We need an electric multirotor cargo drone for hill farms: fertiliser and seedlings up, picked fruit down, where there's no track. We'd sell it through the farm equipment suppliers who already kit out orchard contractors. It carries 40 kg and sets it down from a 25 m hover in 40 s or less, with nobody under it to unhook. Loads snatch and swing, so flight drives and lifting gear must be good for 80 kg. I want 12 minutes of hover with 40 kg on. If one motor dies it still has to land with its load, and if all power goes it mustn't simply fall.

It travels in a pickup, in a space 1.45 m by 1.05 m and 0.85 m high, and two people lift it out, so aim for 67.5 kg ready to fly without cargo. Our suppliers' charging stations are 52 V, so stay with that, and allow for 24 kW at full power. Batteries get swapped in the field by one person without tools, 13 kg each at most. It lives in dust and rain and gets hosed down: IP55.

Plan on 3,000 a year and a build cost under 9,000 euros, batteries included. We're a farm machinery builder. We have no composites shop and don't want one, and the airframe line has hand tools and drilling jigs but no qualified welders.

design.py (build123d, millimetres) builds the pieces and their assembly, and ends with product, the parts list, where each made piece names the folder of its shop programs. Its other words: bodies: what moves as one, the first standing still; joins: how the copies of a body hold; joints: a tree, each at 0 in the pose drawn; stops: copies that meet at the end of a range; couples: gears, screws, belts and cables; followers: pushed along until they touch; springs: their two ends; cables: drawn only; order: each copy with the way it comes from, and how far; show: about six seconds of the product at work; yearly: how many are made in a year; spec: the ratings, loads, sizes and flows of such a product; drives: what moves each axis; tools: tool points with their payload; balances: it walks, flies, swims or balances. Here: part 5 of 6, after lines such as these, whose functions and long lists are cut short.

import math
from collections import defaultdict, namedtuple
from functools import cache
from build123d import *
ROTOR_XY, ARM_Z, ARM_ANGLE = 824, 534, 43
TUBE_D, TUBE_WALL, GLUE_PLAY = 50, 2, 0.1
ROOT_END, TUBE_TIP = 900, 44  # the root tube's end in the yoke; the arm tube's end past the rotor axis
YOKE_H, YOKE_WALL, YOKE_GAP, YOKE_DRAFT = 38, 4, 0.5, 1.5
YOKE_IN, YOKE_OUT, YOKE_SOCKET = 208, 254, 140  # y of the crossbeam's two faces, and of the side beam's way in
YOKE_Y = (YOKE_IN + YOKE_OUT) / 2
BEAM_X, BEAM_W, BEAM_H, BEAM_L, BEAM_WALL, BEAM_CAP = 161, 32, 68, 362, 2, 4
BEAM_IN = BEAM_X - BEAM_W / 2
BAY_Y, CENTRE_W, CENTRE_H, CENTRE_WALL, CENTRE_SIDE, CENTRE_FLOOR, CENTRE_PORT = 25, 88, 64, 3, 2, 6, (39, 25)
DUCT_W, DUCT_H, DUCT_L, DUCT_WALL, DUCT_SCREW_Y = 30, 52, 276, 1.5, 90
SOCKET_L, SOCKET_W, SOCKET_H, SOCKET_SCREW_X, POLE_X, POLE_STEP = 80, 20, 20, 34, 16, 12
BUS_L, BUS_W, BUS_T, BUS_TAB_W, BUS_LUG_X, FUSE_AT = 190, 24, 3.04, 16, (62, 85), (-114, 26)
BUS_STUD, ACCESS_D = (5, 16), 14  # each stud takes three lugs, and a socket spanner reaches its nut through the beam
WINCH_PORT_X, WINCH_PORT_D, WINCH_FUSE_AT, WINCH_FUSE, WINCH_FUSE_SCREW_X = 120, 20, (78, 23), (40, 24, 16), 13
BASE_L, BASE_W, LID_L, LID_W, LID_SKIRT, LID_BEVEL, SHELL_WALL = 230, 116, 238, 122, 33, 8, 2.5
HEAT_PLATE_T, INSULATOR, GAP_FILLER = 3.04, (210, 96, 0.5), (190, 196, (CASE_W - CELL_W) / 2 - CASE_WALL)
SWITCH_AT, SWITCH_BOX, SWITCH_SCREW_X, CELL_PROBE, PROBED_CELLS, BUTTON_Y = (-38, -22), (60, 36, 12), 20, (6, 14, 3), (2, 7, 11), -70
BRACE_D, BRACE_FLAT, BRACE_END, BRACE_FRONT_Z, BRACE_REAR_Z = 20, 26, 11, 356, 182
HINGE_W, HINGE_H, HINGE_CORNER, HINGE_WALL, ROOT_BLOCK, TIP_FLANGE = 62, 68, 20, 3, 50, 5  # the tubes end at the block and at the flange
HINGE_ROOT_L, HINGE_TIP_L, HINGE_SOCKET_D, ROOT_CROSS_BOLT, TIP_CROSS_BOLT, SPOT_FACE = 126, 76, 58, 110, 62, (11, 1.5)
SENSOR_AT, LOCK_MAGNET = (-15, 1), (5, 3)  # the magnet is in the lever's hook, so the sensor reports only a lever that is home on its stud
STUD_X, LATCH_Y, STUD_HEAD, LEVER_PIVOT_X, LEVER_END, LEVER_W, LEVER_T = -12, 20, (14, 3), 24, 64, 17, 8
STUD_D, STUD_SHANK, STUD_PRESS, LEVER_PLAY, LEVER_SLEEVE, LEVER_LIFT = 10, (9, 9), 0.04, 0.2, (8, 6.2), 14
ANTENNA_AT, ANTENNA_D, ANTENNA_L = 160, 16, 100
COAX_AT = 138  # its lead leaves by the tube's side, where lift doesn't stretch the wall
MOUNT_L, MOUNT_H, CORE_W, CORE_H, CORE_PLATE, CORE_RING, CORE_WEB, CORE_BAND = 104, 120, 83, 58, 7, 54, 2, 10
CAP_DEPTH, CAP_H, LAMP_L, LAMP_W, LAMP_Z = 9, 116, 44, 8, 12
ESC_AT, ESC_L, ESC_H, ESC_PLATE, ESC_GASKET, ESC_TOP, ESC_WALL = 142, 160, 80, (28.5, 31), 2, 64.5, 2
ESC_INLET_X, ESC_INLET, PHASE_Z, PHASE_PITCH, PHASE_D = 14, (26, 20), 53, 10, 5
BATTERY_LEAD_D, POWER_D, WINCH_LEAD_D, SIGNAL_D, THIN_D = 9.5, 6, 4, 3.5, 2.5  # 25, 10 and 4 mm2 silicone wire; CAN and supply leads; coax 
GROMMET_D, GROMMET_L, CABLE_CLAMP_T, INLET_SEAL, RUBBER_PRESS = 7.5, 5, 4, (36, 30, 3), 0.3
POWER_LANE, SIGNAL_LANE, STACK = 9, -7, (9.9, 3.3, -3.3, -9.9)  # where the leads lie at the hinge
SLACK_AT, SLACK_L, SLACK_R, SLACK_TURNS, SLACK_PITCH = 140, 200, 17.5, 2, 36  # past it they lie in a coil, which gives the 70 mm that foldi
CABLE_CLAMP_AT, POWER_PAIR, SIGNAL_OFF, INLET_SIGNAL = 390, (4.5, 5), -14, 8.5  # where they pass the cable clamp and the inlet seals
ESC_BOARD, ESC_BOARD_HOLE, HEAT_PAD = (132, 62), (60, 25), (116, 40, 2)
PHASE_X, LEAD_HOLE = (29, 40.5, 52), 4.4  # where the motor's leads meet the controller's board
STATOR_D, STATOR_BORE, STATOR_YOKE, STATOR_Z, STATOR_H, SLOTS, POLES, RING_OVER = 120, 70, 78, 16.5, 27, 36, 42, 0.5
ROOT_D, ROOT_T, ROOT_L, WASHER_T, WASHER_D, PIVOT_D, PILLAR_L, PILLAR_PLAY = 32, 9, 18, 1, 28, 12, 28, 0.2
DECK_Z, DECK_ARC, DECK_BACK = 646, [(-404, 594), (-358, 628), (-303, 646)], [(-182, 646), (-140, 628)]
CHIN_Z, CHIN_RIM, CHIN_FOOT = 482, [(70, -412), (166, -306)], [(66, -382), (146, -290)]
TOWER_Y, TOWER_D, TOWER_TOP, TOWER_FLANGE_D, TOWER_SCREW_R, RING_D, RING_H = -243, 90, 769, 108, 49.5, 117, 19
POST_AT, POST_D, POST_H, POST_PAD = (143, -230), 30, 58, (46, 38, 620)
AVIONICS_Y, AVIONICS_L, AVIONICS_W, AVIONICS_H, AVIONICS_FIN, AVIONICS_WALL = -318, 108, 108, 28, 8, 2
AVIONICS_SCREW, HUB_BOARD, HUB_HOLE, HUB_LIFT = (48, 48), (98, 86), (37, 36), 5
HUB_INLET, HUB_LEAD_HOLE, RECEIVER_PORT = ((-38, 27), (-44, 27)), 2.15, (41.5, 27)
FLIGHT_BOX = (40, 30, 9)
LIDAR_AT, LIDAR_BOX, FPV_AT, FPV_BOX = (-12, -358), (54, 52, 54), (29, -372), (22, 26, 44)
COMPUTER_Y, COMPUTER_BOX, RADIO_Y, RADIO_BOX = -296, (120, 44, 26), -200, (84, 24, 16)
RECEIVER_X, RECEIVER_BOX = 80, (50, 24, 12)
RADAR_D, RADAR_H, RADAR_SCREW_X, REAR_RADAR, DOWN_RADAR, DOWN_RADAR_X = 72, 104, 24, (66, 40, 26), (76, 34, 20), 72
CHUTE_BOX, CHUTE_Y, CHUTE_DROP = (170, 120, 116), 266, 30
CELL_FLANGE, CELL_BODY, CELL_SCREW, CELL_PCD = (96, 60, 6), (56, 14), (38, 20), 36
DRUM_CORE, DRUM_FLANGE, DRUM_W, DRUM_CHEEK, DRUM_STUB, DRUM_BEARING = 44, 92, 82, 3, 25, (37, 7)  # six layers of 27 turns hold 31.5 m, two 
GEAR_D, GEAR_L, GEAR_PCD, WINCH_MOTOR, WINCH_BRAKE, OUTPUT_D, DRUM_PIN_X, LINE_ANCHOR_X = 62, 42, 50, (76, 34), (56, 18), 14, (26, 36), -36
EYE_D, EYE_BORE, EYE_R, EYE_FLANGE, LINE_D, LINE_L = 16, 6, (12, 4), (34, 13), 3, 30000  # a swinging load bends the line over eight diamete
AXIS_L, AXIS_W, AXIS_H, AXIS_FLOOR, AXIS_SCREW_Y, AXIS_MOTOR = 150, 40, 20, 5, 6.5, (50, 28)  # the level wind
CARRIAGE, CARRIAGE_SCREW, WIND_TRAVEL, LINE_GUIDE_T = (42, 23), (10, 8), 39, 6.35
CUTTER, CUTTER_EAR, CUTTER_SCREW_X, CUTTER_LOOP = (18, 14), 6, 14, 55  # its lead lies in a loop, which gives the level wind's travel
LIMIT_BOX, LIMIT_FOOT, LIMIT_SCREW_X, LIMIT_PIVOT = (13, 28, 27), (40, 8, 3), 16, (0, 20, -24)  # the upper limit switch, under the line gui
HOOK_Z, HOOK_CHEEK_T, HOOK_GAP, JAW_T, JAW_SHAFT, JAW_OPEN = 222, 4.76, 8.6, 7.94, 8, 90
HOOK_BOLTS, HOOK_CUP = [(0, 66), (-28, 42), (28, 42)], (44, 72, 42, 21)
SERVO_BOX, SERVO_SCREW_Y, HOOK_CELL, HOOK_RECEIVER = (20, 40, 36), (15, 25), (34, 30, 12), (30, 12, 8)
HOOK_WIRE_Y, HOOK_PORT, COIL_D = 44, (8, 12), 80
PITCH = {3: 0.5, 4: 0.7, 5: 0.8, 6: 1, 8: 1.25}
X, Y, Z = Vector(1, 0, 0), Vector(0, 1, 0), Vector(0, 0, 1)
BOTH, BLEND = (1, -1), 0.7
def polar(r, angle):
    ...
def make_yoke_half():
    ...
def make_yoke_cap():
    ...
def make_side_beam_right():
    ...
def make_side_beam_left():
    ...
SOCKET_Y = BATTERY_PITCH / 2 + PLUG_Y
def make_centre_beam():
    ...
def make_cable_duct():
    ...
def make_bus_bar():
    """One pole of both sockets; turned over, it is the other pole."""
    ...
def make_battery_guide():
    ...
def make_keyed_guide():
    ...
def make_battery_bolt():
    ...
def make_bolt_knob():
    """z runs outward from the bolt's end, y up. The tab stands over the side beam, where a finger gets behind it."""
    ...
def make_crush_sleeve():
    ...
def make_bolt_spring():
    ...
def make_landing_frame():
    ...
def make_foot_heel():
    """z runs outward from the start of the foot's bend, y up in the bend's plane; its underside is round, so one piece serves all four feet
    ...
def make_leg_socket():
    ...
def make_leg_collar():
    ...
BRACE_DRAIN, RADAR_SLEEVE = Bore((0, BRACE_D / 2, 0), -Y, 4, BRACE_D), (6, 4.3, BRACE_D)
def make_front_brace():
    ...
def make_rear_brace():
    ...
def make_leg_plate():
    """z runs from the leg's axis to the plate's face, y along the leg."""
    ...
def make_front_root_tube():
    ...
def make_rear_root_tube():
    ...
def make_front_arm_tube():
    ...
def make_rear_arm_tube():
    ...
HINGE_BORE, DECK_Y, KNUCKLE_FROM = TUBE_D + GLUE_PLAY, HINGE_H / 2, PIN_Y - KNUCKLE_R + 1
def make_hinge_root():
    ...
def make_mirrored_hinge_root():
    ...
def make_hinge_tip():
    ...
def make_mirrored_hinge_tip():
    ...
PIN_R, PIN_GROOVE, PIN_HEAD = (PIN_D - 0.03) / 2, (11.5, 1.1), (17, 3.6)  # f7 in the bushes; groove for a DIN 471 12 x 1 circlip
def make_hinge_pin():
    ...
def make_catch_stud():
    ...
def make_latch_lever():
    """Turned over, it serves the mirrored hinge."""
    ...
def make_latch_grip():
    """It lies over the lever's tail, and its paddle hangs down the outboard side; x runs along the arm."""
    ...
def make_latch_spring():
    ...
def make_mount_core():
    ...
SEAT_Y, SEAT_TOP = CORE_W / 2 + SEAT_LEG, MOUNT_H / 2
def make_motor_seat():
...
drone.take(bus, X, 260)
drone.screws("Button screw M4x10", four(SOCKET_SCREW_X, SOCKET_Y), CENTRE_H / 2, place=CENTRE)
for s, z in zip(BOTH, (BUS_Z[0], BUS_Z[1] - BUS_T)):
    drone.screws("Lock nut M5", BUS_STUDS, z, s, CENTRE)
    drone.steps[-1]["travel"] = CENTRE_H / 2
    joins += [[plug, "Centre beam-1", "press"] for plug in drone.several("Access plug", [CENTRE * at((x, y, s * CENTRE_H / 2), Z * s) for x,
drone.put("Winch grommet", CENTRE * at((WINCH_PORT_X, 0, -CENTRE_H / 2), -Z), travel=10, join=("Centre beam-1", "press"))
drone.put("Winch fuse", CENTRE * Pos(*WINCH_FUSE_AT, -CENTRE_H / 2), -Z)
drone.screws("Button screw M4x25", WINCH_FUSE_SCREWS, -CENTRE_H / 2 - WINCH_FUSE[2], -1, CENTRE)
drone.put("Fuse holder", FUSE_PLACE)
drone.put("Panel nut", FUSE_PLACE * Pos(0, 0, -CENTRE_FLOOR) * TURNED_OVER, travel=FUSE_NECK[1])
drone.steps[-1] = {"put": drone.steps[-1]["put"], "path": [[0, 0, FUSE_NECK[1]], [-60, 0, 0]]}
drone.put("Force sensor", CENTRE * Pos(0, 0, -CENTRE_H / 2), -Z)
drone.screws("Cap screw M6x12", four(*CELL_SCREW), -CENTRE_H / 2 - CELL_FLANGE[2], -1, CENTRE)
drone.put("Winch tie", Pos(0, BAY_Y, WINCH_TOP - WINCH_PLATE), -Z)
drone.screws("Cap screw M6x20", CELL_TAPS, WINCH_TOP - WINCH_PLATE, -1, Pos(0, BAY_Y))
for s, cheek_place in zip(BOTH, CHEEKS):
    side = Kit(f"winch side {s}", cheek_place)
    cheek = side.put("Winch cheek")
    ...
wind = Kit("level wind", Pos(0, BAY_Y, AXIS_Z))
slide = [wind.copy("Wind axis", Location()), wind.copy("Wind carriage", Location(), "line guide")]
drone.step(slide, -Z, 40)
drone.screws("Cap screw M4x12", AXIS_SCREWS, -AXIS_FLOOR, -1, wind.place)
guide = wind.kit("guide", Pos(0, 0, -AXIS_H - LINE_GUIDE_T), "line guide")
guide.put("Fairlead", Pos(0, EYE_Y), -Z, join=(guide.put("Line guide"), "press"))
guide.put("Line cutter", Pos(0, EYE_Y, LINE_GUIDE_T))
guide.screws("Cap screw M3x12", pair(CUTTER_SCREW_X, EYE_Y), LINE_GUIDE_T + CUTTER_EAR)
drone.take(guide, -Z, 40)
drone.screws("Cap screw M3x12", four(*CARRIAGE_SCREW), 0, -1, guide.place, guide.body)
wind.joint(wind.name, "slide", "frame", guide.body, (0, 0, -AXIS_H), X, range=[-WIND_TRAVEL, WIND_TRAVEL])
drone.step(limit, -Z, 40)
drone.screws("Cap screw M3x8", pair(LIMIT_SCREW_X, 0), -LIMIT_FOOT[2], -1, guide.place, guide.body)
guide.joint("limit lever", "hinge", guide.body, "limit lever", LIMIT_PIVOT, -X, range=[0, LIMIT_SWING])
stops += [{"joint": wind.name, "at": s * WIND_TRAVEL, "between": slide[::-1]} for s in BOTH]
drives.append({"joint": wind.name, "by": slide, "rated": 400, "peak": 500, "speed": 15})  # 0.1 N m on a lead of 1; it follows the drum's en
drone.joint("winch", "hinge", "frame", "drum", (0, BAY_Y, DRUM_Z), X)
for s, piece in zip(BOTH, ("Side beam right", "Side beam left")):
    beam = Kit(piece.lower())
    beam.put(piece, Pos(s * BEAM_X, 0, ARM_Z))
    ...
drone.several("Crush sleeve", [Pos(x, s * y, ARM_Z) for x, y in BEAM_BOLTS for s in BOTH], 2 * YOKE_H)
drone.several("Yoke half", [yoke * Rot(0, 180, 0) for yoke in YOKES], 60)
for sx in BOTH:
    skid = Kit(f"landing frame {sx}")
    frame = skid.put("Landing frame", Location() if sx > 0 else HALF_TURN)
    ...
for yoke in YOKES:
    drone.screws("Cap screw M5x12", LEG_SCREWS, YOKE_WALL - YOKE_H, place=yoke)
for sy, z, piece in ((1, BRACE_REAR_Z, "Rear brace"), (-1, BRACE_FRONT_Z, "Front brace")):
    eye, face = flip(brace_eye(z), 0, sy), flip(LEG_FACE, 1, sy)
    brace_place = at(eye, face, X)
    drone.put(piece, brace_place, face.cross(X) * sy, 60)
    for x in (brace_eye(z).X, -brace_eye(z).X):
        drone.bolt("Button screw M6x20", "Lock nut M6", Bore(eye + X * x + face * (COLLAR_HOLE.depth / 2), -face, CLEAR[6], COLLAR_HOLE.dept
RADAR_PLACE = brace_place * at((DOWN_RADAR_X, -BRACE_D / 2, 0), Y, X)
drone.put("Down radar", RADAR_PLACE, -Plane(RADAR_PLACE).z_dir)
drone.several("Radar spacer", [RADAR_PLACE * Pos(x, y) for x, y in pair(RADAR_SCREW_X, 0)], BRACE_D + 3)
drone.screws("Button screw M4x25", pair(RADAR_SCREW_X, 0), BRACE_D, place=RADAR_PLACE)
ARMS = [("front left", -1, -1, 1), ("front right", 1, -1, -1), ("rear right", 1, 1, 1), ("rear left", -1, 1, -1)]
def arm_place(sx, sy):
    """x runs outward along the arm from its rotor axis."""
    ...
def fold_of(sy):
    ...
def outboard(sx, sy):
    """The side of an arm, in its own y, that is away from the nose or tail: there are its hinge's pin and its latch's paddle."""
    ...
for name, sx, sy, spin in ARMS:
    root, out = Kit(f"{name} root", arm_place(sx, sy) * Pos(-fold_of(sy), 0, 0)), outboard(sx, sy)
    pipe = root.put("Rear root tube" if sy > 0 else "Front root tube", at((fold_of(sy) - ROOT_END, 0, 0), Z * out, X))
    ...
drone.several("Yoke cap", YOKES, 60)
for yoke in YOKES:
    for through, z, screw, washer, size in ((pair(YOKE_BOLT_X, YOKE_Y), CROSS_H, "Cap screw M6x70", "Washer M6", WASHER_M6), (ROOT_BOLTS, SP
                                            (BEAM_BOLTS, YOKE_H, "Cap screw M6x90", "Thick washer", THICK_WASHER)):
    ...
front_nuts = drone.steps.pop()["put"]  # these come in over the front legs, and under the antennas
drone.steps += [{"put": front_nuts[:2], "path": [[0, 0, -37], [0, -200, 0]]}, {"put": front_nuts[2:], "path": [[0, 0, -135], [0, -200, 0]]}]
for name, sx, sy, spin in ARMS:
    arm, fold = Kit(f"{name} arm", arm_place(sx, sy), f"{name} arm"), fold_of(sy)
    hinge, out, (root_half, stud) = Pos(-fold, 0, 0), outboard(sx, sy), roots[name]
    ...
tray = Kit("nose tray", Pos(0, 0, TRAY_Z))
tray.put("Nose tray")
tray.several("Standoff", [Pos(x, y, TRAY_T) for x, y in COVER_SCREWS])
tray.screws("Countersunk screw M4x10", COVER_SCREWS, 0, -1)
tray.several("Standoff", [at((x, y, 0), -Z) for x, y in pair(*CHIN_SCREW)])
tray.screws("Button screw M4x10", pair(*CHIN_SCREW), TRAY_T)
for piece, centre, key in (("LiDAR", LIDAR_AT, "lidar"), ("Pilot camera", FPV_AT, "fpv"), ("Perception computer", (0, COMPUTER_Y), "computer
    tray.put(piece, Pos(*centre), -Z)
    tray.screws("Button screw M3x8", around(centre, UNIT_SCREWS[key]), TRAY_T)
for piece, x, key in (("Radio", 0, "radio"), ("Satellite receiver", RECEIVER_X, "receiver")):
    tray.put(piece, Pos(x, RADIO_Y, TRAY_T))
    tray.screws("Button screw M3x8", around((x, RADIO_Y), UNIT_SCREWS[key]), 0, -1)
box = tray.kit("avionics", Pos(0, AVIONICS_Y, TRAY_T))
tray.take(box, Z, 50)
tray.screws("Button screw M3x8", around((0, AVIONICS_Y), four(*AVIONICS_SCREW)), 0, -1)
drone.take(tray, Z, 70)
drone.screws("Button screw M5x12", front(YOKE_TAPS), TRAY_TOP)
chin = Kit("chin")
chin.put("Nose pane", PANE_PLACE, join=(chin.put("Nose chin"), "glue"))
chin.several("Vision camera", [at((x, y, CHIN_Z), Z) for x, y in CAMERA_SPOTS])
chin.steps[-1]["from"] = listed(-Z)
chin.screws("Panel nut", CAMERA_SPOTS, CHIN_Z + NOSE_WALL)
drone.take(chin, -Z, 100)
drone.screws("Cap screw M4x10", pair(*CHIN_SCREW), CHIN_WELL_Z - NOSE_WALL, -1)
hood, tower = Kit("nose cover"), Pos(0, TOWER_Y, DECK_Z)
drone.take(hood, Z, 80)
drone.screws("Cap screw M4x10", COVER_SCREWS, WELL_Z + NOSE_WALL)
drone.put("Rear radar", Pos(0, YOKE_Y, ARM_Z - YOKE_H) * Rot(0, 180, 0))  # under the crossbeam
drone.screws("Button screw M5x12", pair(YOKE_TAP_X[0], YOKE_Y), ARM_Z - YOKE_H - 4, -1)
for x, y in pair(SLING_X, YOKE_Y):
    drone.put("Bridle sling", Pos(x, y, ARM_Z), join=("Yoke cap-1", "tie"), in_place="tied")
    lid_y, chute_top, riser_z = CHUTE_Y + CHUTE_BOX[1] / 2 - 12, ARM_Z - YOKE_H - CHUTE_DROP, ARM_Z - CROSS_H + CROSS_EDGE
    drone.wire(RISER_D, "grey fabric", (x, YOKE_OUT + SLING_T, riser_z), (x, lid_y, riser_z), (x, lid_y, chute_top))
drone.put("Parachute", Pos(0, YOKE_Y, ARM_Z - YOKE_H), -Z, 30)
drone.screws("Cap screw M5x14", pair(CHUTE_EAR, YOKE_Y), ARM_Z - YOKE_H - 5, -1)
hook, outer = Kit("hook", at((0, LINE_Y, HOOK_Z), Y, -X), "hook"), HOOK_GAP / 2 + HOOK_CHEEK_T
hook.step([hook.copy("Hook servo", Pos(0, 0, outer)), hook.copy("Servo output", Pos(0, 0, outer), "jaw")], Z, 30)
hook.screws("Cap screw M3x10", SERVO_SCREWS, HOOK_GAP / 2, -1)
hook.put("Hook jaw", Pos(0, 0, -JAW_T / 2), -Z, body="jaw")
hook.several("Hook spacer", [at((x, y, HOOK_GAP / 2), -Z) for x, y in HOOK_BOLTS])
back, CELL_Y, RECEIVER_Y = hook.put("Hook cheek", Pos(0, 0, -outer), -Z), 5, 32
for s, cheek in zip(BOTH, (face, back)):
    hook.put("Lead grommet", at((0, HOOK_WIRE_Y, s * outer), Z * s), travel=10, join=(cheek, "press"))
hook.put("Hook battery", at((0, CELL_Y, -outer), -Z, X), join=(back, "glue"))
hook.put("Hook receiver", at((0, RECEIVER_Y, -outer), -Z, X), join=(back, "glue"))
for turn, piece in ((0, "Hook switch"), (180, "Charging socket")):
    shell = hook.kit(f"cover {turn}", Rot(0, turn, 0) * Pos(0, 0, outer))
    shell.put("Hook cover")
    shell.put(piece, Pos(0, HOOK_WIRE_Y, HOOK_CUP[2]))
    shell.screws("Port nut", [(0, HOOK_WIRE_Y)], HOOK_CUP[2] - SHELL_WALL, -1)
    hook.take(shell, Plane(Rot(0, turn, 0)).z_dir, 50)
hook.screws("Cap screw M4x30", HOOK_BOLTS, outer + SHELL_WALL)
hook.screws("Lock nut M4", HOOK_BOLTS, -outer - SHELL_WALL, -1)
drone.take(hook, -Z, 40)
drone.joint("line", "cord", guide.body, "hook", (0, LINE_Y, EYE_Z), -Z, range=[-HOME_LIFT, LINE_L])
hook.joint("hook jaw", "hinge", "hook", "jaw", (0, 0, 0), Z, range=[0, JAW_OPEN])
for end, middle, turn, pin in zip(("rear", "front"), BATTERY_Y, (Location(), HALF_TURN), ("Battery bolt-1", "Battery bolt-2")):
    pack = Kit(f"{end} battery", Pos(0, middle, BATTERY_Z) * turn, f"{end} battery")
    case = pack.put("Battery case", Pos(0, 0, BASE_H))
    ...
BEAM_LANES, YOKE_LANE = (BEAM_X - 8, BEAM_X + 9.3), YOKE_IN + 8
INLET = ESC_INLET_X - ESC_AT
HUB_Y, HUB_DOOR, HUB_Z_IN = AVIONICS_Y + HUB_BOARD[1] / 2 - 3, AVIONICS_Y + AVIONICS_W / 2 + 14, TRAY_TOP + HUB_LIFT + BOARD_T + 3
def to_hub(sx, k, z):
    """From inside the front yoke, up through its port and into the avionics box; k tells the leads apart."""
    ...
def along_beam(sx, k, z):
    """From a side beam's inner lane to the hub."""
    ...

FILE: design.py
for name, sx, sy, spin in ARMS:
    arm, fold = Kit(name, arm_place(sx, sy), f"{name} arm"), fold_of(sy)
    outward = outboard(sx, sy)

    def fixed(x, y, z):
        return tuple(arm.point(x, y, z))

    def moving(x, y, z):
        return arm.body, tuple(arm.point(x, y, z))

    def lane_corner(lane, y, z):
        """Where a run along the root tube meets a lane of the side beam."""
        across = arm.point(0, y, 0)[0] * sx
        return fixed((lane - across) / math.cos(math.radians(ARM_ANGLE)), y, z)

    def over_hinge(y, z):
        return [fixed(-fold - ROOT_BLOCK, y, z), moving(TIP_FLANGE + 20 - fold, y, z)]

    def slack(y, z, angle, end):
        """Past the hinge's bolt, round the coil, and through the cable clamp."""
        count = 8 * SLACK_TURNS
        coil = [moving(SLACK_AT + SLACK_L * k / count - fold, *polar(SLACK_R, 90 + outward * (angle + 45 * k - 90))) for k in range(count + 1)]
        return [moving(TIP_CROSS_BOLT + 40 - fold, y, z), *coil, moving(CABLE_CLAMP_AT - 12 - fold, *end)]

    for k, z in enumerate(STACK):
        plus, side = k < 2, outward if k in (1, 2) else -outward
        stud, lug_z = BUS_LUG_X[k % 2], ARM_Z + (BUS_Z[0] + POWER_D / 2 if plus else BUS_Z[1] - BUS_T - POWER_D / 2)
        y, end = BAY_Y + sy * 8, (side * POWER_PAIR[0], side * outward * math.copysign(POWER_PAIR[1], z))
        drone.wire(POWER_D, RED if plus else BLACK, (sx * stud, y, lug_z), (sx * (BUS_L / 2 + 2), y, lug_z), (sx * (BEAM_IN - 8), y, ARM_Z + z), (sx * BEAM_LANES[1], y, ARM_Z + z),
                   lane_corner(BEAM_LANES[1], outward * POWER_LANE, z), *over_hinge(outward * POWER_LANE, z),
                   *slack(outward * POWER_LANE, z, (1.5 - k) * SLACK_PITCH, end), moving(INLET, *end), moving(INLET, side * SEAL_TOP, end[1]))
    lane, sensor_y, through_y = (outward * y for y in (SIGNAL_LANE, SENSOR_AT[1], SIGNAL_OFF))
    tails = [(SIGNAL_D, 0, [*over_hinge(lane, 0), *slack(lane, 0, 180, (through_y, 0)), moving(INLET - INLET_SIGNAL, through_y, 0), moving(INLET - INLET_SIGNAL, -outward * SEAL_TOP, 0)]),
             (THIN_D, 3.5, [fixed(-fold - ROOT_CROSS_BOLT + 20, lane, 3.5), fixed(-fold - ROOT_BLOCK, sensor_y, -2), *[fixed(SENSOR_AT[0] - fold, sensor_y, z) for z in (-2, DECK_Y - 0.5 - SENSOR_L)]]),
             (THIN_D, -3.5, [fixed(-fold - COAX_AT - 25, lane, -3.5), fixed(-fold - COAX_AT, lane, -1), fixed(-fold - COAX_AT, -outward * CLAMP_BOSS, 0),
                             fixed(-fold - COAX_AT, -outward * TUBE_D / 2, -CLAMP_BOSS - 5), fixed(-fold - ANTENNA_AT + 5.6, -outward * 5.6, -CLAMP_BOSS - 5)])]
    for k, (d, z, tail) in enumerate(tails):  # CAN, lock sensor, radio antenna
        if sy > 0:
            head = [*reversed(along_beam(sx, k + 3, ARM_Z + z)), lane_corner(BEAM_LANES[0], lane, z)]
        else:
            head = [*reversed(to_hub(sx, k, ARM_Z + z)), (sx * 135, -YOKE_LANE, ARM_Z + z), fixed(-ROOT_END - 8, lane, z)]
        if k == 2:  # the coax turns back, to its own socket on the radio
            head[0] = (sx * (12 - 4 * sy), RADIO_Y - RADIO_BOX[1] / 2, HUB_Z_IN + 1)
        drone.wire(d, BLACK, *head, *tail)
    link = [[(INLET - s * INLET_SIGNAL, s * outward * y, 0) for y in (SEAL_TOP, 16)] for s in BOTH]
    arm.wire(SIGNAL_D, BLACK, *link[0], *link[1][::-1])  # CAN goes on to the second controller, and 12 V from there to the lamp
    arm.wire(SIGNAL_D, BLACK, (INLET + INLET_SIGNAL, outward * SEAL_TOP, 0), *[(x, outward * 8, z) for x, z in ((INLET + INLET_SIGNAL, 0), (20, 0), (MOUNT_L / 2 + CAP_DEPTH - SHELL_WALL - 4, LAMP_Z))])
    for up in BOTH:
        for k, x in zip((-1, 1, 0), PHASE_X):
            y, z = -up * PHASE_Z, -up * k * PHASE_PITCH
            arm.wire(PHASE_D, PALE, (x - ESC_AT, -up * (BOARD_FACE - PHASE_D / 2), 0), (x + 12 - ESC_AT, y, z), (k * PHASE_PITCH, y, z), (k * PHASE_PITCH, y, up * (SEAT_TOP + STATOR_Z - 4.5)))

FUSE_X, FUSE_Y, FUSE_TOP = FUSE_AT[0], BAY_Y + FUSE_AT[1], ARM_Z - CENTRE_H / 2 + FUSE_NECK[1] + 5
drone.wire(SIGNAL_D, RED, (-BUS_L / 2 + 2, BAY_Y + BUS_W / 2, ARM_Z + BUS_Z[0] - BUS_T / 2), (FUSE_X + 2, FUSE_Y, ARM_Z + 14), (FUSE_X + 2, FUSE_Y, FUSE_TOP))
for s, finish, start in ((1, RED, [(FUSE_X - 2, FUSE_Y, FUSE_TOP), (FUSE_X - 2, FUSE_Y, ARM_Z + 15)]), (-1, BLACK, [(-BUS_L / 2 + 2, BAY_Y, ARM_Z + BUS_Z[1] - BUS_T - SIGNAL_D / 2)])):  # the hub's supply
    drone.wire(SIGNAL_D, finish, *start, (-BEAM_IN + 15, BAY_Y, ARM_Z + s * 15), (-BEAM_LANES[0], BAY_Y, ARM_Z + s * 15), *along_beam(-1, 6 + (s < 0), ARM_Z + s * 15))
for s in BOTH:  # the batteries' data
    drone.wire(THIN_D, BLACK, (s * SOCKET_L / 2, BAY_Y + s * SOCKET_Y, ARM_Z + 18), (s * 115, BAY_Y - 4, ARM_Z + 11), (s * BEAM_LANES[0], BAY_Y - 4, ARM_Z + 11), *along_beam(s, 8, ARM_Z + 11))
FUSE_END, FUSE_Z = WINCH_FUSE_AT[0] + WINCH_FUSE[0] / 2, ARM_Z - CENTRE_H / 2 - WINCH_FUSE[2] + 3


def on_winch_motor(x, y):
    return x, BAY_Y + y, DRUM_Z + math.sqrt((WINCH_MOTOR[0] / 2) ** 2 - y ** 2)


for finish, y, z, end in ((RED, 2, BUS_Z[0], [(WINCH_PORT_X + 1, BAY_Y + 2, FUSE_Z), (FUSE_END, BAY_Y + WINCH_FUSE_AT[1] - 8, FUSE_Z)]), (BLACK, -3, BUS_Z[1], [on_winch_motor(WINCH_PORT_X + 1, -3)])):  # the winch's supply
    drone.wire(WINCH_LEAD_D, finish, *[(x, BAY_Y + y, ARM_Z + z - BUS_T / 2) for x in (BUS_L / 2, WINCH_PORT_X + 1)], *end)
drone.wire(WINCH_LEAD_D, RED, *[(x, BAY_Y + WINCH_FUSE_AT[1], FUSE_Z) for x in (FUSE_END, WINCH_PORT_X)], on_winch_motor(WINCH_PORT_X, WINCH_FUSE_AT[1]))
drone.wire(THIN_D, BLACK, on_winch_motor(WINCH_PORT_X + 5, 0), (WINCH_PORT_X + 5, BAY_Y, ARM_Z - 14), (BEAM_LANES[0], BAY_Y, ARM_Z - 14), *along_beam(1, 6, ARM_Z - 14))
drone.wire(THIN_D, BLACK, (CELL_BODY[0] / 2, BAY_Y, WINCH_TOP + 7), (WINCH_PORT_X - 14, BAY_Y, WINCH_TOP + 7), on_winch_motor(WINCH_PORT_X - 14, 0))
STEPPER_X, CUTTER_Z = (AXIS_L + AXIS_MOTOR[0]) / 2 + 10, AXIS_Z - AXIS_H + CUTTER_EAR / 2
drone.wire(SIGNAL_D, BLACK, (STEPPER_X, BAY_Y, DRUM_Z - WINCH_MOTOR[0] / 2), (STEPPER_X, BAY_Y, AXIS_Z + 1))
drone.wire(THIN_D, BLACK, (STEPPER_X, BAY_Y - AXIS_MOTOR[1] / 2, CUTTER_Z), (STEPPER_X, LINE_Y - CUTTER_LOOP, CUTTER_Z), *[(guide.body, (0, LINE_Y - y, CUTTER_Z)) for y in (CUTTER_LOOP, CUTTER[0] / 2)])
LIMIT_LEAD_X, LIMIT_LEAD_Z = CARRIAGE[0] / 2 + 13, (-LIMIT_BOX[2] / 2, LINE_GUIDE_T + CUTTER[1] - 3)
guide.wire(THIN_D, BLACK, *[(x, 0, LIMIT_LEAD_Z[0]) for x in (LIMIT_BOX[0] / 2, LIMIT_LEAD_X)], *[(LIMIT_LEAD_X, EYE_Y, z) for z in LIMIT_LEAD_Z], (CUTTER[0] / 2, EYE_Y, LIMIT_LEAD_Z[1]))
drone.wire(SIGNAL_D, BLACK, (0, YOKE_Y, ARM_Z - YOKE_H), (0, YOKE_Y, ARM_Z + 15), (22, YOKE_Y, ARM_Z + 15), (58, YOKE_LANE, ARM_Z + 15), (BEAM_LANES[0], YOKE_LANE - 1, ARM_Z + 15), *along_beam(1, 7, ARM_Z + 15))  # rear radar
CHIN_PORT, COMPUTER_Z, DUCT_Z = CHIN_BACK - 20, TRAY_Z - COMPUTER_BOX[2], ARM_Z - BEAM_H / 2 - DUCT_H / 2
drone.wire(SIGNAL_D, BLACK, (CHUTE_BOX[0] / 2, YOKE_IN + 4, DUCT_Z - 24), (122, YOKE_IN - 5, DUCT_Z - 10), (BEAM_X, 166, DUCT_Z), (BEAM_X, -166, DUCT_Z), (60, -215, CHIN_Z - 26), (2, CHIN_PORT, CHIN_Z - 26),
           (2, CHIN_PORT, CHIN_Z + 38), (78, CHIN_PORT, CHIN_Z + 38), *[(x, y, HUB_Z_IN + 7) for x, y in ((78, CHIN_PORT), (68, HUB_DOOR + 4), (14, HUB_DOOR + 4), (14, HUB_Y))])  # parachute
drone.wire(THIN_D, BLACK, tuple((RADAR_PLACE * Pos(-DOWN_RADAR[0] / 2, 0, -10)).position), (-2, CHIN_PORT - 30, BRACE_FRONT_Z - 26), (-2, CHIN_PORT - 30, BRACE_FRONT_Z + 30), (-2, CHIN_PORT, CHIN_Z - 30), (-2, CHIN_PORT, COMPUTER_Z))
for x, y in CAMERA_SPOTS:
    rise = [(x, y, CHIN_Z + 16), (x, y, CHIN_Z + 28)] if y < COMPUTER_Y - COMPUTER_BOX[1] / 2 else [(x, y, CHIN_Z + 16)]
    drone.wire(2, BLACK, *rise, (x, COMPUTER_Y - COMPUTER_BOX[1] / 2 + 6, COMPUTER_Z))
for (x, y), size in ((LIDAR_AT, LIDAR_BOX), (FPV_AT, FPV_BOX)):
    drone.wire(SIGNAL_D, BLACK, (x, y + size[1] / 2, TRAY_Z - 14), (x, COMPUTER_Y - COMPUTER_BOX[1] / 2, TRAY_Z - 14))
UNIT_Z, LIDAR_PORT = TRAY_Z - 14, LIDAR_AT[1] + 14
for s, (x, y), start in zip(BOTH, TRAY_PORTS, ([(COMPUTER_BOX[0] / 2, TRAY_PORTS[0][1])], [(LIDAR_AT[0] - LIDAR_BOX[0] / 2, LIDAR_PORT), (-70, LIDAR_PORT)])):  # supplies of computer and LiDAR
    drone.wire(THIN_D, BLACK, *[(*spot, UNIT_Z) for spot in start], (x, y, UNIT_Z), (x, y, HUB_Z_IN + 3), (s * 62, HUB_DOOR, HUB_Z_IN + 3), (s * 19, HUB_DOOR, HUB_Z_IN + 3), (s * 19, HUB_Y, HUB_Z_IN))
x, y = TRAY_PORTS[1][0], TRAY_PORTS[1][1] + 5
drone.wire(THIN_D, PALE, (-COMPUTER_BOX[0] / 2, y, UNIT_Z), (x, y, UNIT_Z), *[(*spot, HUB_Z_IN) for spot in ((x, y), (-68, -YOKE_Y - 14), (-68, RADIO_Y), (-RADIO_BOX[0] / 2, RADIO_Y))])  # video
for s in BOTH:  # the satellite antennas' coax
    x, top = RECEIVER_X + s * 15, TRAY_TOP + RECEIVER_BOX[2]
    drone.wire(THIN_D, BLACK, *[(s * POST_AT[0], POST_AT[1], z) for z in (POST_PAD[2] - 11, top + 11)], (s * 118, RADIO_Y, top + 11), (x, RADIO_Y, top + 11), (x, RADIO_Y, top))
drone.wire(THIN_D, BLACK, *[(*spot, HUB_Z_IN) for spot in ((RECEIVER_X - 20, RADIO_Y - RECEIVER_BOX[1] / 2), (RECEIVER_X - 20, HUB_DOOR), (17, HUB_DOOR))],
           *[(x, AVIONICS_Y + y, HUB_Z_IN + 3) for x, y in ((17, HUB_BOARD[1] / 2), (17, RECEIVER_PORT[1]), RECEIVER_PORT)])
drone.wire(SIGNAL_D, BLACK, (0, TOWER_Y, DECK_Z), (0, TOWER_Y, HUB_Z_IN + 4), (0, HUB_Y, HUB_Z_IN + 2))
drone.wire(THIN_D, BLACK, (18, RADIO_Y - RADIO_BOX[1] / 2, HUB_Z_IN), (12, HUB_Y, HUB_Z_IN))
drone.wire(THIN_D, PALE, (0, HUB_Y - 8, HUB_Z_IN - 1), (0, AVIONICS_Y - 8 + FLIGHT_BOX[1] / 2, TRAY_TOP + AVIONICS_ROOF - 5))
hook.wire(2, RED, (0, CELL_Y + HOOK_CELL[1] / 2, -outer - 4), (0, RECEIVER_Y - HOOK_RECEIVER[1] / 2, -outer - 4))
PORT_TAGS = outer + HOOK_CUP[2] - HOOK_PORT[1] - 5
for x, end in ((1, [(1, HOOK_WIRE_Y, outer + 14), (1, SERVO_BOX[1] - 10, outer + 14)]), (-1, [(-1, HOOK_WIRE_Y, PORT_TAGS)])):  # from the receiver to servo and switch
    hook.wire(2, BLACK, (x, RECEIVER_Y + HOOK_RECEIVER[1] / 2, -outer - 6), (x, HOOK_WIRE_Y, -outer - 6), *end)
hook.wire(2, RED, (0, HOOK_WIRE_Y, -PORT_TAGS), (0, HOOK_WIRE_Y, -outer - 16), (0, CELL_Y + 10, -outer - 16), (0, CELL_Y + 4, -outer - HOOK_CELL[2]))
cables.append({"d": LINE_D, "finish": "grey fabric", "through": [[guide.body, [0, BAY_Y - (COIL_D + LINE_D) / 2, DRUM_Z - 4], [0, 0.15, -1]], [guide.body, [0, LINE_Y, AXIS_Z - AXIS_H], [0, 0.05, -1]],
                                                              [guide.body, [0, LINE_Y, EYE_Z], [0, 0, -1]], ["hook", [0, LINE_Y, HOOK_Z + HOOK_BOLTS[0][1] + 4.5], [0, 0, -1]]]})

BLACK_METAL, BLACK_PAINT, BLACK_PLASTIC, GREY, SILVER, ORANGE = "black anodised", "#1c1c1e paint", "#202022 plastic", "#9c9c9e plastic", "anodised aluminium", "#f26a1b plastic"
ALUMINIUM, STRONG, EXTRUDED, DIE_CAST, NYLON, STAINLESS = "aluminium 6061-T6", "aluminium 7075-T6", "aluminium 6063-T6", "aluminium A380", "PA6-GF30", "stainless steel 303"
MADE = {
    "Yoke half": (DIE_CAST, BLACK_PAINT), "Yoke cap": (DIE_CAST, BLACK_PAINT), "Side beam right": (ALUMINIUM, BLACK_METAL), "Side beam left": (ALUMINIUM, BLACK_METAL), "Centre beam": (ALUMINIUM, BLACK_METAL),
    "Cable duct": ("PVC", BLACK_PLASTIC), "Bus bar": ("copper", "tin"), "Battery guide": (NYLON, BLACK_PLASTIC), "Keyed guide": (NYLON, BLACK_PLASTIC), "Battery bolt": (STAINLESS, "stainless steel"),
    "Bolt knob": (NYLON, ORANGE), "Bolt spring": ("stainless steel 304", "stainless steel"), "Crush sleeve": (STRONG, "aluminium"),
    "Landing frame": (ALUMINIUM, BLACK_PAINT), "Leg socket": (ALUMINIUM, BLACK_METAL), "Leg collar": (EXTRUDED, BLACK_METAL), "Front brace": ("aluminium 6061-T4", BLACK_PAINT),
    "Rear brace": ("aluminium 6061-T4", BLACK_PAINT), "Leg plate": ("ASA", "white plastic"), "Foot heel": ("TPU", BLACK_PLASTIC),
    "Front root tube": (STRONG, BLACK_METAL), "Rear root tube": (STRONG, BLACK_METAL),
    "Hinge root": (DIE_CAST, BLACK_PAINT), "Hinge tip": (DIE_CAST, BLACK_PAINT), "Mirrored hinge root": (DIE_CAST, BLACK_PAINT), "Mirrored hinge tip": (DIE_CAST, BLACK_PAINT),
    "Hinge pin": ("bolt steel 23MnB4", "blackened steel"), "Catch stud": ("stainless steel 420", "stainless steel"), "Latch lever": (STRONG, BLACK_METAL), "Latch grip": (NYLON, ORANGE),
    "Latch spring": ("stainless steel 304", "stainless steel"), "Mount core": (ALUMINIUM, BLACK_METAL), "Motor seat": (ALUMINIUM, BLACK_METAL), "Tip cap": (NYLON, BLACK_PLASTIC),
    "Arm clip": ("TPU", BLACK_PLASTIC), "ESC saddle": (DIE_CAST, "#9a9b9d paint"), "ESC housing": (DIE_CAST, "#9a9b9d paint"), "ESC board": ("FR4", "green plastic"),
    "ESC gasket": ("rubber EPDM", BLACK), "Inlet seal": ("rubber EPDM", BLACK), "Cable clamp": ("rubber EPDM", BLACK),
    "Motor base": (DIE_CAST, "#b4b5b7 paint"), "Motor bell": (ALUMINIUM, SILVER), "Lower bell": (ALUMINIUM, SILVER), "Motor shaft": ("stainless steel 420", "stainless steel"), "Bearing spacer": (ALUMINIUM, "aluminium"),
    "Hub spacer": (STAINLESS, "stainless steel"),
    "Clamp base": (STRONG, SILVER), "Clamp plate": (STRONG, SILVER), "Pivot sleeve": (STAINLESS, "stainless steel"),
    "Battery case": (EXTRUDED, "grey anodised"), "Battery base": ("PC-ABS V0", GREY), "Battery lid": ("PC-ABS V0", GREY), "Battery handle": (NYLON, "#b4b4b6 plastic"),
    "Tab link": ("aluminium 1050-H14", "aluminium"), "Cell pad": ("foam", "black foam"), "BMS board": ("FR4", "green plastic"),
    "Heat plate": ("aluminium 5052-H32", "grey anodised"), "Insulator": ("PC V0", BLACK_PLASTIC),
    "Nose cover": ("ASA", GREY), "Nose chin": ("ASA", GREY), "Nose pane": ("acrylic", "smoked clear"), "Radome": ("ASA", "#808083 plastic"), "Tower ring": ("ASA", ORANGE),
    "Nose tray": ("aluminium 5052-H32", "aluminium"), "Avionics box": (DIE_CAST, "#9a9b9d paint"), "Hub board": ("FR4", "green plastic"),
    "Winch cheek": (ALUMINIUM, BLACK_METAL), "Winch tie": (ALUMINIUM, BLACK_METAL), "Winch drum": (ALUMINIUM, BLACK_METAL), "Line guide": (ALUMINIUM, BLACK_METAL), "Fairlead": (STRONG, "grey anodised"),
    "Hook cheek": (ALUMINIUM, BLACK_METAL), "Hook jaw": ("stainless steel 304", "stainless steel"), "Hook cover": (NYLON, BLACK_PLASTIC),
}
WINCH_UNIT = "brushless planetary gear motor 52 V 1.5 kW, 16:1, with driver, encoder, spring-applied brake and an outlet for the level wind"
SERVO_UNIT, MOTOR_UNIT = "servo actuator 7.4 V, 3 N m, 8 mm shaft with a flat", "frameless outer-rotor motor 120 x 27, bore 70, 52 V, 60 rpm/V, 100 A"
WIND_UNIT = "linear actuator 40 x 20 with ball guide and ball screw 6 x 1, stroke 78, stepper motor and driver 24 V 1 A"
LIMIT_UNIT = "sealed hoist limit switch 24 V 1 A, normally closed, with a sprung ring lever that trips at 3 degrees"
BLADE_UNIT = "blade of a 54 inch folding propeller, carbon-epoxy laminate on a foam core, 12 mm pivot"
# what it is, finish, material, grams
BOUGHT = {
    "Front arm tube": ("carbon fibre tube 50 x 46, cut to 671 and drilled", "#161618 plastic", "carbon fibre", 312),
    "Rear arm tube": ("carbon fibre tube 50 x 46, cut to 611 and drilled", "#161618 plastic", "carbon fibre", 284),

    "Stator": (MOTOR_UNIT, "copper", "electrical steel and copper", 970), "Magnet ring": (MOTOR_UNIT, "steel", "steel and neodymium", 345),
    "Circlip 20": ("shaft circlip DIN 471 20 x 1.2", "blackened steel", "spring steel", 1.3), "Circlip 12": ("shaft circlip DIN 471 12 x 1", "blackened steel", "spring steel", 0.5),
    "Hinge bush": ("flanged composite bush 12 x 14 x 12, flange 20", "tin-plated steel", "steel with bronze and PTFE lining", 4.6),
    "Lever sleeve": ("spacer sleeve 6.2 x 8 f7 x 8.4", "stainless steel", "stainless steel", 1.3),
    "Blade ccw": (f"{BLADE_UNIT}, anticlockwise", "#2e2e30 plastic", "carbon fibre", 230), "Blade cw": (f"{BLADE_UNIT}, clockwise", "#2e2e30 plastic", "carbon fibre", 230),
    "Disc spring": ("disc spring DIN 2093 C, 25 x 12.2 x 0.7, 600 N", "stainless steel", "stainless spring steel 301", 2.05),
    "Blade washer": ("composite thrust washer 12.1 x 28 x 1", "tin-plated steel", "steel with bronze and PTFE lining", 3.5), "Heat pad": ("thermal gap pad 116 x 40 x 2", "grey rubber", "silicone", 22),
    "Hall sensor": ("Hall proximity sensor M6 x 24, 5 V, switching at 7 mT", "stainless steel", "stainless steel", 6), "Tip lamp": ("LED navigation lamp 12 V 3 W, sealed", "#55585c plastic", "PC", 8),
    "Antenna clamp": ("pipe clamp 50 with M8 boss", BLACK_METAL, "aluminium", 40), "Radio antenna": ("rod antenna 2.4 and 5.8 GHz, M8 stud", BLACK_PLASTIC, "ABS", 25),
    "Satellite antenna": ("helical RTK antenna 30 x 58, M12 stud", GREY, "ASA", 30), "Panel nut": ("panel nut M12 x 0.75", "nickel", "brass", 2),
    "Vision camera": ("fisheye vision camera 5 V, M12 barrel", BLACK_PLASTIC, "aluminium", 8), "Pilot camera": ("pilot's camera 12 V 2 W", BLACK_PLASTIC, "aluminium", 40),
    "LiDAR": ("solid-state LiDAR 12 V 7 W", BLACK_METAL, "aluminium", 260), "Perception computer": ("perception computer 12 V 15 W, sealed", "aluminium", "aluminium", 240),
    "Radio": ("control and video radio 12 V 8 W, with four antenna sockets", "aluminium", "aluminium", 60), "Flight controller": ("flight controller 5 V 2 W, sealed, with three CAN ports, two inertial units and a vented barometer", BLACK_PLASTIC, "aluminium", 25),
    "Tower radar": ("scanning millimetre-wave radar 12 V 12 W", BLACK_PLASTIC, "aluminium", 380), "Rear radar": ("millimetre-wave radar with vision camera 12 V 4 W", BLACK_PLASTIC, "PC", 120),
    "Down radar": ("millimetre-wave height radar 12 V 3 W", BLACK_PLASTIC, "PC", 90), "Parachute": ("parachute module for 180 kg, with launcher, two risers and its own supply", BLACK_PLASTIC, "nylon", 3600),
    "Standoff": ("hexagon standoff M4 x 45", "aluminium", "aluminium", 4), "Hook spacer": (f"spacer sleeve 4.3 x 8 x {HOOK_GAP}", "stainless steel", "stainless steel", 2),
    "Radar spacer": ("spacer sleeve 4.3 x 6 x 20", "stainless steel", "stainless steel", 2), "Fuse holder": ("sealed panel fuse holder M12 with a 5 x 20 fuse, 5 A, 125 V DC", BLACK_PLASTIC, "PBT-GF30", 6),
    "Hook switch": ("sealed latching push switch M8, 12 V 1 A", "nickel", "brass", 3), "Charging socket": ("sealed DC panel socket 3.5 x 1.35, M8, 12 V 1 A", BLACK_PLASTIC, "PA6-GF30", 1),
    "Port nut": ("panel nut M8 x 0.75", "nickel", "brass", 0.6),
    "Battery socket": ("battery socket 60 V 500 A with floating contacts and data pins", BLACK_PLASTIC, "PA6-GF30 and copper", 110), "Battery plug": ("battery plug 60 V 500 A with data pins", BLACK_PLASTIC, "PA6-GF30 and copper", 140),
    "Battery switch": ("solid-state low-side battery switch 60 V 500 A with shunt, fuse and precharge", "aluminium", "aluminium and copper", 130),
    "Power button": ("sealed momentary push button M8 with a ring light, 12 V 0.1 A", "nickel", "brass", 3), "Cell probe": ("NTC thermistor probe 10k, insulated", BLACK_PLASTIC, "epoxy", 0.5),
    "Gap filler": ("thermally conductive potting resin, 34 ml", "grey rubber", "silicone", 62),
    "Pouch cell": ("lithium pouch cell 3.7 V 38 Ah, 13.7 x 98 x 208", "aluminium", "aluminium", 635),
    "Force sensor": ("three-axis force sensor 2 kN", "stainless steel", "stainless steel", 420), "Winch line": ("polyethylene line 3 mm x 31.5 m, 8 kN", "grey fabric", "fabric", 168),
    "Winch motor": (WINCH_UNIT, BLACK_METAL, "steel", 1750), "Winch output": (WINCH_UNIT, "steel", "steel", 70), "Winch brake": (WINCH_UNIT, "steel", "steel", 280),
    "Wind axis": (WIND_UNIT, "stainless steel", "stainless steel", 590), "Wind carriage": (WIND_UNIT, "stainless steel", "stainless steel", 75),
    "Limit switch": (LIMIT_UNIT, BLACK_PLASTIC, "PBT-GF30", 14), "Limit lever": (LIMIT_UNIT, "stainless steel", "stainless steel", 7.5),
    "Line cutter": ("hot-wire line cutter with its own charged capacitor, 24 V, fired over CAN", BLACK_METAL, "aluminium", 18),
    "Winch fuse": ("sealed fuse holder with a bolted fuse, 50 A, 70 V DC", BLACK_PLASTIC, "PBT-GF30", 30), "Bridle sling": ("sewn aramid webbing sling 14 mm, 22 kN", "black fabric", "fabric", 16),
    "Winch grommet": ("cable grommet for a 20 hole, bore 15", "black rubber", "rubber EPDM", 1.5), "Access plug": ("blanking plug for a 14 hole", "black rubber", "rubber EPDM", 0.9),
    "Controller plug": ("board plug 100 V 150 A, two poles and eight signal pins", BLACK_PLASTIC, "PA6-GF30 and copper", 12),
    "Thick washer": ("hardened washer 6.4 x 16 x 2, 45 HRC", "blackened steel", "steel", 2.7),
    "Controller socket": ("cable socket 100 V 150 A, two poles and eight signal pins", BLACK_PLASTIC, "PA6-GF30 and copper", 18),
    "Satellite receiver": ("RTK receiver for two antennas, with compass, 5 V 1.5 W, sealed", "aluminium", "aluminium", 30),
    "Hook servo": (SERVO_UNIT, BLACK_PLASTIC, "aluminium", 65), "Servo output": (SERVO_UNIT, "steel", "steel", 10),
    "Hook battery": ("rechargeable lithium battery 7.4 V 0.5 Ah with protection, thermistor and charger", BLACK_PLASTIC, "lithium cell", 28),
    "Hook receiver": ("radio receiver 7.4 V with servo output, potted", BLACK_PLASTIC, "PC", 6), "Lead grommet": ("cable grommet for a 7.5 hole and a 5 mm lead", "black rubber", "rubber EPDM", 0.2),
}
STUDS = {"Power button": (HOOK_PORT[0], 0.75, 0, -HOOK_PORT[1]),
         "Hall sensor": (6, 1, 0, SENSOR_L), "Radio antenna": (8, 1.25, 0, 11), "Satellite antenna": (12, 0.75, 0, -11), "Vision camera": (CAMERA_NECK, 0.75, 0, 16),
         "Fuse holder": (FUSE_NECK[0], 0.75, 0, -FUSE_NECK[1]), "Hook switch": (HOOK_PORT[0], 0.75, 0, -HOOK_PORT[1]), "Charging socket": (HOOK_PORT[0], 0.75, 0, -HOOK_PORT[1])}
STANDARD = {"Cap screw": "ISO4762", "Button screw": "ISO7380", "Countersunk screw": "ISO10642", "Tapping screw": "TAPPING", "Lock nut": "ISO10511", "Washer": "ISO7089", "Dowel pin": "ISO2338", "Stud": "STUD", "Bearing": "BEARING"}


def thread(male, d, pitch, start, end):
    return {"male": male, "d": d, "pitch": pitch, "from": listed(start), "to": listed(end)}


def piece_entry(name):
    if name in MADE:
        return {"folder": name.lower().replace(" ", "_"), "material": MADE[name][0], "finish": MADE[name][1]}
    if name == "Lock magnet":
        return {"bought": "MAGNET {}x{}".format(*LOCK_MAGNET)}
    if name not in BOUGHT:
        kind = next(kind for kind in STANDARD if name.startswith(kind))
        return {"bought": f"{STANDARD[kind]} {name.removeprefix(kind).split()[0]}", "finish": "blackened steel" if "screw" in kind and "M8" not in name or kind in ("Lock nut", "Washer") else "steel"}
    entry = dict(zip(("bought", "finish", "material", "grams"), BOUGHT[name]))
    if name in UNIT_TAPS:
        entry["threads"] = [thread(False, h.d, PITCH[h.d], h.at, Vector(h.at) + h.along * h.depth) for h in UNIT_TAPS[name]]
    if name in STUDS:
        d, pitch, start, end = STUDS[name]
        entry["threads"] = [thread(True, d, pitch, Z * start, Z * end)]
    if name in PANEL_NUTS:
        d, _, high = PANEL_NUTS[name]
        entry["threads"] = [thread(False, d, 0.75, Z * 0, Z * high)]
    return entry | ({"flexible": True} if name.startswith(("Circlip", "Disc spring")) else {})


def each(word, value):
    return {joint["name"]: value(joint) if callable(value) else value for joint in joints if joint["name"].split()[-1] == word or word == "blade" and word in joint["name"]}


def both_folds(end, angle):
    return {f"{end} {side} fold": angle for side in ("left", "right")}


if __name__ == "__main__":
    assembly = Compound(children=[
        *[place * make_yoke_half() for place in places["Yoke half"]],  # Yoke half
        *[place * make_yoke_cap() for place in places["Yoke cap"]],  # Yoke cap
        *[place * make_side_beam_right() for place in places["Side beam right"]],  # Side beam right
        *[place * make_side_beam_left() for place in places["Side beam left"]],  # Side beam left
        *[place * make_centre_beam() for place in places["Centre beam"]],  # Centre beam
        *[place * make_cable_duct() for place in places["Cable duct"]],  # Cable duct
        *[place * make_bus_bar() for place in places["Bus bar"]],  # Bus bar
        *[place * make_battery_guide() for place in places["Battery guide"]],  # Battery guide
        *[place * make_keyed_guide() for place in places["Keyed guide"]],  # Keyed guide
        *[place * make_battery_bolt() for place in places["Battery bolt"]],  # Battery bolt
        *[place * make_bolt_knob() for place in places["Bolt knob"]],  # Bolt knob
        *[place * make_bolt_spring() for place in places["Bolt spring"]],  # Bolt spring
        *[place * make_crush_sleeve() for place in places["Crush sleeve"]],  # Crush sleeve
        *[place * make_landing_frame() for place in places["Landing frame"]],  # Landing frame
        *[place * make_leg_socket() for place in places["Leg socket"]],  # Leg socket
        *[place * make_leg_collar() for place in places["Leg collar"]],  # Leg collar
        *[place * make_front_brace() for place in places["Front brace"]],  # Front brace
        *[place * make_rear_brace() for place in places["Rear brace"]],  # Rear brace
        *[place * make_leg_plate() for place in places["Leg plate"]],  # Leg plate
        *[place * make_foot_heel() for place in places["Foot heel"]],  # Foot heel
        *[place * make_front_root_tube() for place in places["Front root tube"]],  # Front root tube
        *[place * make_rear_root_tube() for place in places["Rear root tube"]],  # Rear root tube
        *[place * make_hinge_root() for place in places["Hinge root"]],  # Hinge root
        *[place * make_mirrored_hinge_root() for place in places["Mirrored hinge root"]],  # Mirrored hinge root
        *[place * make_hinge_tip() for place in places["Hinge tip"]],  # Hinge tip
        *[place * make_mirrored_hinge_tip() for place in places["Mirrored hinge tip"]],  # Mirrored hinge tip
        *[place * make_hinge_pin() for place in places["Hinge pin"]],  # Hinge pin
        *[place * make_catch_stud() for place in places["Catch stud"]],  # Catch stud
        *[place * make_latch_lever() for place in places["Latch lever"]],  # Latch lever
        *[place * make_latch_grip() for place in places["Latch grip"]],  # Latch grip
        *[place * make_latch_spring() for place in places["Latch spring"]],  # Latch spring
        *[place * make_mount_core() for place in places["Mount core"]],  # Mount core
        *[place * make_motor_seat() for place in places["Motor seat"]],  # Motor seat
        *[place * make_tip_cap() for place in places["Tip cap"]],  # Tip cap
        *[place * make_arm_clip() for place in places["Arm clip"]],  # Arm clip
        *[place * make_esc_saddle() for place in places["ESC saddle"]],  # ESC saddle
        *[place * make_esc_housing() for place in places["ESC housing"]],  # ESC housing
        *[place * make_esc_board() for place in places["ESC board"]],  # ESC board
        *[place * make_esc_gasket() for place in places["ESC gasket"]],  # ESC gasket
        *[place * make_inlet_seal() for place in places["Inlet seal"]],  # Inlet seal
        *[place * make_cable_clamp() for place in places["Cable clamp"]],  # Cable clamp
        *[place * make_motor_base() for place in places["Motor base"]],  # Motor base
        *[place * make_motor_bell() for place in places["Motor bell"]],  # Motor bell
        *[place * make_lower_bell() for place in places["Lower bell"]],  # Lower bell
        *[place * make_motor_shaft() for place in places["Motor shaft"]],  # Motor shaft
        *[place * make_bearing_spacer() for place in places["Bearing spacer"]],  # Bearing spacer
        *[place * make_hub_spacer() for place in places["Hub spacer"]],  # Hub spacer
        *[place * make_clamp_base() for place in places["Clamp base"]],  # Clamp base
        *[place * make_clamp_plate() for place in places["Clamp plate"]],  # Clamp plate
        *[place * make_pivot_sleeve() for place in places["Pivot sleeve"]],  # Pivot sleeve
        *[place * make_blade_ccw() for place in places["Blade ccw"]],  # Blade ccw
        *[place * make_blade_cw() for place in places["Blade cw"]],  # Blade cw
        *[place * make_battery_case() for place in places["Battery case"]],  # Battery case
        *[place * make_battery_base() for place in places["Battery base"]],  # Battery base
        *[place * make_battery_lid() for place in places["Battery lid"]],  # Battery lid
        *[place * make_battery_handle() for place in places["Battery handle"]],  # Battery handle
        *[place * make_tab_link() for place in places["Tab link"]],  # Tab link
        *[place * make_cell_pad() for place in places["Cell pad"]],  # Cell pad
        *[place * make_heat_plate() for place in places["Heat plate"]],  # Heat plate
        *[place * make_insulator() for place in places["Insulator"]],  # Insulator
        *[place * make_bms_board() for place in places["BMS board"]],  # BMS board
        *[place * make_nose_cover() for place in places["Nose cover"]],  # Nose cover
        *[place * make_nose_chin() for place in places["Nose chin"]],  # Nose chin
        *[place * make_nose_pane() for place in places["Nose pane"]],  # Nose pane
        *[place * make_radome() for place in places["Radome"]],  # Radome
        *[place * make_tower_ring() for place in places["Tower ring"]],  # Tower ring
        *[place * make_nose_tray() for place in places["Nose tray"]],  # Nose tray
        *[place * make_avionics_box() for place in places["Avionics box"]],  # Avionics box
        *[place * make_hub_board() for place in places["Hub board"]],  # Hub board
        *[place * make_winch_cheek() for place in places["Winch cheek"]],  # Winch cheek
        *[place * make_winch_tie() for place in places["Winch tie"]],  # Winch tie
        *[place * make_winch_drum() for place in places["Winch drum"]],  # Winch drum
        *[place * make_line_guide() for place in places["Line guide"]],  # Line guide
        *[place * make_fairlead() for place in places["Fairlead"]],  # Fairlead
        *[place * make_hook_cheek() for place in places["Hook cheek"]],  # Hook cheek
        *[place * make_hook_jaw() for place in places["Hook jaw"]],  # Hook jaw
        *[place * make_hook_cover() for place in places["Hook cover"]],  # Hook cover
        *[place * make_front_arm_tube() for place in places["Front arm tube"]],  # Front arm tube
        *[place * make_rear_arm_tube() for place in places["Rear arm tube"]],  # Rear arm tube
        *[place * make_stator() for place in places["Stator"]],  # Stator
        *[place * make_magnet_ring() for place in places["Magnet ring"]],  # Magnet ring
        *[place * make_circlip(SHAFT_GROOVE[0], 1.2, 4) for place in places["Circlip 20"]],  # Circlip 20
        *[place * make_circlip(PIN_GROOVE[0], 1, 3.3) for place in places["Circlip 12"]],  # Circlip 12
        *[place * make_flanged_bush() for place in places["Hinge bush"]],  # Hinge bush
        *[place * make_ring(LEVER_SLEEVE[0] - 0.02, LEVER_SLEEVE[1], LEVER_T + 2 * LEVER_PLAY) for place in places["Lever sleeve"]],  # Lever sleeve
        *[place * make_disc_spring() for place in places["Disc spring"]],  # Disc spring
        *[place * make_ring(WASHER_D, PIVOT_D + 0.1, WASHER_T) for place in places["Blade washer"]],  # Blade washer
        *[place * make_slab(*HEAT_PAD) for place in places["Heat pad"]],  # Heat pad
        *[place * make_rod(6, SENSOR_L) for place in places["Hall sensor"]],  # Hall sensor
        *[place * make_tip_lamp() for place in places["Tip lamp"]],  # Tip lamp
        *[place * make_antenna_clamp() for place in places["Antenna clamp"]],  # Antenna clamp
        *[place * make_radio_antenna() for place in places["Radio antenna"]],  # Radio antenna
        *[place * make_satellite_antenna() for place in places["Satellite antenna"]],  # Satellite antenna
        *[place * make_thin_nut(*PANEL_NUTS["Panel nut"]) for place in places["Panel nut"]],  # Panel nut
        *[place * make_vision_camera() for place in places["Vision camera"]],  # Vision camera
        *[place * make_pilot_camera() for place in places["Pilot camera"]],  # Pilot camera
        *[place * make_lidar() for place in places["LiDAR"]],  # LiDAR
        *[place * make_perception_computer() for place in places["Perception computer"]],  # Perception computer
        *[place * make_standing_unit("Radio", RADIO_BOX) for place in places["Radio"]],  # Radio
        *[place * make_standing_unit("Satellite receiver", RECEIVER_BOX) for place in places["Satellite receiver"]],  # Satellite receiver
        *[place * make_slab(*FLIGHT_BOX) for place in places["Flight controller"]],  # Flight controller
        *[place * make_tower_radar() for place in places["Tower radar"]],  # Tower radar
        *[place * make_rear_radar() for place in places["Rear radar"]],  # Rear radar
        *[place * make_down_radar() for place in places["Down radar"]],  # Down radar
        *[place * make_parachute() for place in places["Parachute"]],  # Parachute
        *[place * make_bridle_sling() for place in places["Bridle sling"]],  # Bridle sling
        *[place * make_standoff() for place in places["Standoff"]],  # Standoff
        *[place * make_ring(8, 4.3, HOOK_GAP) for place in places["Hook spacer"]],  # Hook spacer
        *[place * make_ring(*RADAR_SLEEVE) for place in places["Radar spacer"]],  # Radar spacer
        *[place * make_panel_unit(*FUSE_NECK, 15, 10) for place in places["Fuse holder"]],  # Fuse holder
        *[place * make_panel_unit(*HOOK_PORT, 10, 3) for place in places["Hook switch"]],  # Hook switch
        *[place * make_panel_unit(*HOOK_PORT, 10, 1.5) for place in places["Charging socket"]],  # Charging socket
        *[place * make_thin_nut(*PANEL_NUTS["Port nut"]) for place in places["Port nut"]],  # Port nut
        *[place * make_battery_socket() for place in places["Battery socket"]],  # Battery socket
        *[place * make_battery_plug() for place in places["Battery plug"]],  # Battery plug

        *[place * make_standing_unit("Battery switch", SWITCH_BOX) for place in places["Battery switch"]],  # Battery switch
        *[place * make_panel_unit(*HOOK_PORT, 10, 3) for place in places["Power button"]],  # Power button
        *[place * make_slab(*CELL_PROBE) for place in places["Cell probe"]],  # Cell probe
        *[place * make_slab(*GAP_FILLER) for place in places["Gap filler"]],  # Gap filler
        *[place * make_pouch_cell() for place in places["Pouch cell"]],  # Pouch cell
        *[place * make_force_sensor() for place in places["Force sensor"]],  # Force sensor
        *[place * make_ring(COIL_D, DRUM_CORE, DRUM_W) for place in places["Winch line"]],  # Winch line
        *[place * make_winch_motor() for place in places["Winch motor"]],  # Winch motor
        *[place * make_winch_output() for place in places["Winch output"]],  # Winch output
        *[place * make_rod(*WINCH_BRAKE) for place in places["Winch brake"]],  # Winch brake
        *[place * make_wind_axis() for place in places["Wind axis"]],  # Wind axis
        *[place * make_wind_carriage() for place in places["Wind carriage"]],  # Wind carriage
        *[place * make_line_cutter() for place in places["Line cutter"]],  # Line cutter
        *[place * make_limit_switch() for place in places["Limit switch"]],  # Limit switch
        *[place * make_limit_lever() for place in places["Limit lever"]],  # Limit lever
        *[place * make_winch_fuse() for place in places["Winch fuse"]],  # Winch fuse
        *[place * make_hook_servo() for place in places["Hook servo"]],  # Hook servo
        *[place * make_servo_output() for place in places["Servo output"]],  # Servo output
        *[place * make_slab(*HOOK_CELL) for place in places["Hook battery"]],  # Hook battery
        *[place * make_slab(*HOOK_RECEIVER) for place in places["Hook receiver"]],  # Hook receiver
        *[place * make_grommet(GROMMET_D, PHASE_D, GROMMET_L) for place in places["Lead grommet"]],  # Lead grommet
        *[place * make_grommet(WINCH_PORT_D, WINCH_PORT_D - 5, CENTRE_FLOOR + 1) for place in places["Winch grommet"]],  # Winch grommet
        *[place * make_grommet(ACCESS_D, 0, CENTRE_WALL + 1) for place in places["Access plug"]],  # Access plug
        *[place * make_controller_plug() for place in places["Controller plug"]],  # Controller plug
        *[place * make_controller_socket() for place in places["Controller socket"]],  # Controller socket
        *[place * make_clinch_stud(*BUS_STUD) for place in places["Stud M5x16"]],  # Stud M5x16
        *[place * make_inner_ring("6004") for place in places["Bearing 6004 inner ring"]],  # Bearing 6004 inner ring
        *[place * make_outer_ring("6004") for place in places["Bearing 6004 outer ring"]],  # Bearing 6004 outer ring
        *[place * make_inner_ring("6805") for place in places["Bearing 6805 inner ring"]],  # Bearing 6805 inner ring
        *[place * make_outer_ring("6805") for place in places["Bearing 6805 outer ring"]],  # Bearing 6805 outer ring
        *[place * make_button_screw(3, 10) for place in places["Button screw M3x10"]],  # Button screw M3x10
        *[place * make_button_screw(3, 8) for place in places["Button screw M3x8"]],  # Button screw M3x8
        *[place * make_button_screw(4, 10) for place in places["Button screw M4x10"]],  # Button screw M4x10
        *[place * make_button_screw(4, 25) for place in places["Button screw M4x25"]],  # Button screw M4x25
        *[place * make_button_screw(5, 12) for place in places["Button screw M5x12"]],  # Button screw M5x12
        *[place * make_button_screw(5, 16) for place in places["Button screw M5x16"]],  # Button screw M5x16
        *[place * make_button_screw(5, 40) for place in places["Button screw M5x40"]],  # Button screw M5x40
        *[place * make_button_screw(6, 16) for place in places["Button screw M6x16"]],  # Button screw M6x16
        *[place * make_button_screw(6, 20) for place in places["Button screw M6x20"]],  # Button screw M6x20
        *[place * make_button_screw(8, 25) for place in places["Button screw M8x25"]],  # Button screw M8x25
        *[place * make_cap_screw(3, 10) for place in places["Cap screw M3x10"]],  # Cap screw M3x10
        *[place * make_cap_screw(3, 12) for place in places["Cap screw M3x12"]],  # Cap screw M3x12
        *[place * make_cap_screw(3, 8) for place in places["Cap screw M3x8"]],  # Cap screw M3x8
        *[place * make_cap_screw(4, 10) for place in places["Cap screw M4x10"]],  # Cap screw M4x10
        *[place * make_cap_screw(4, 12) for place in places["Cap screw M4x12"]],  # Cap screw M4x12
        *[place * make_cap_screw(4, 30) for place in places["Cap screw M4x30"]],  # Cap screw M4x30
        *[place * make_cap_screw(4, 40) for place in places["Cap screw M4x40"]],  # Cap screw M4x40
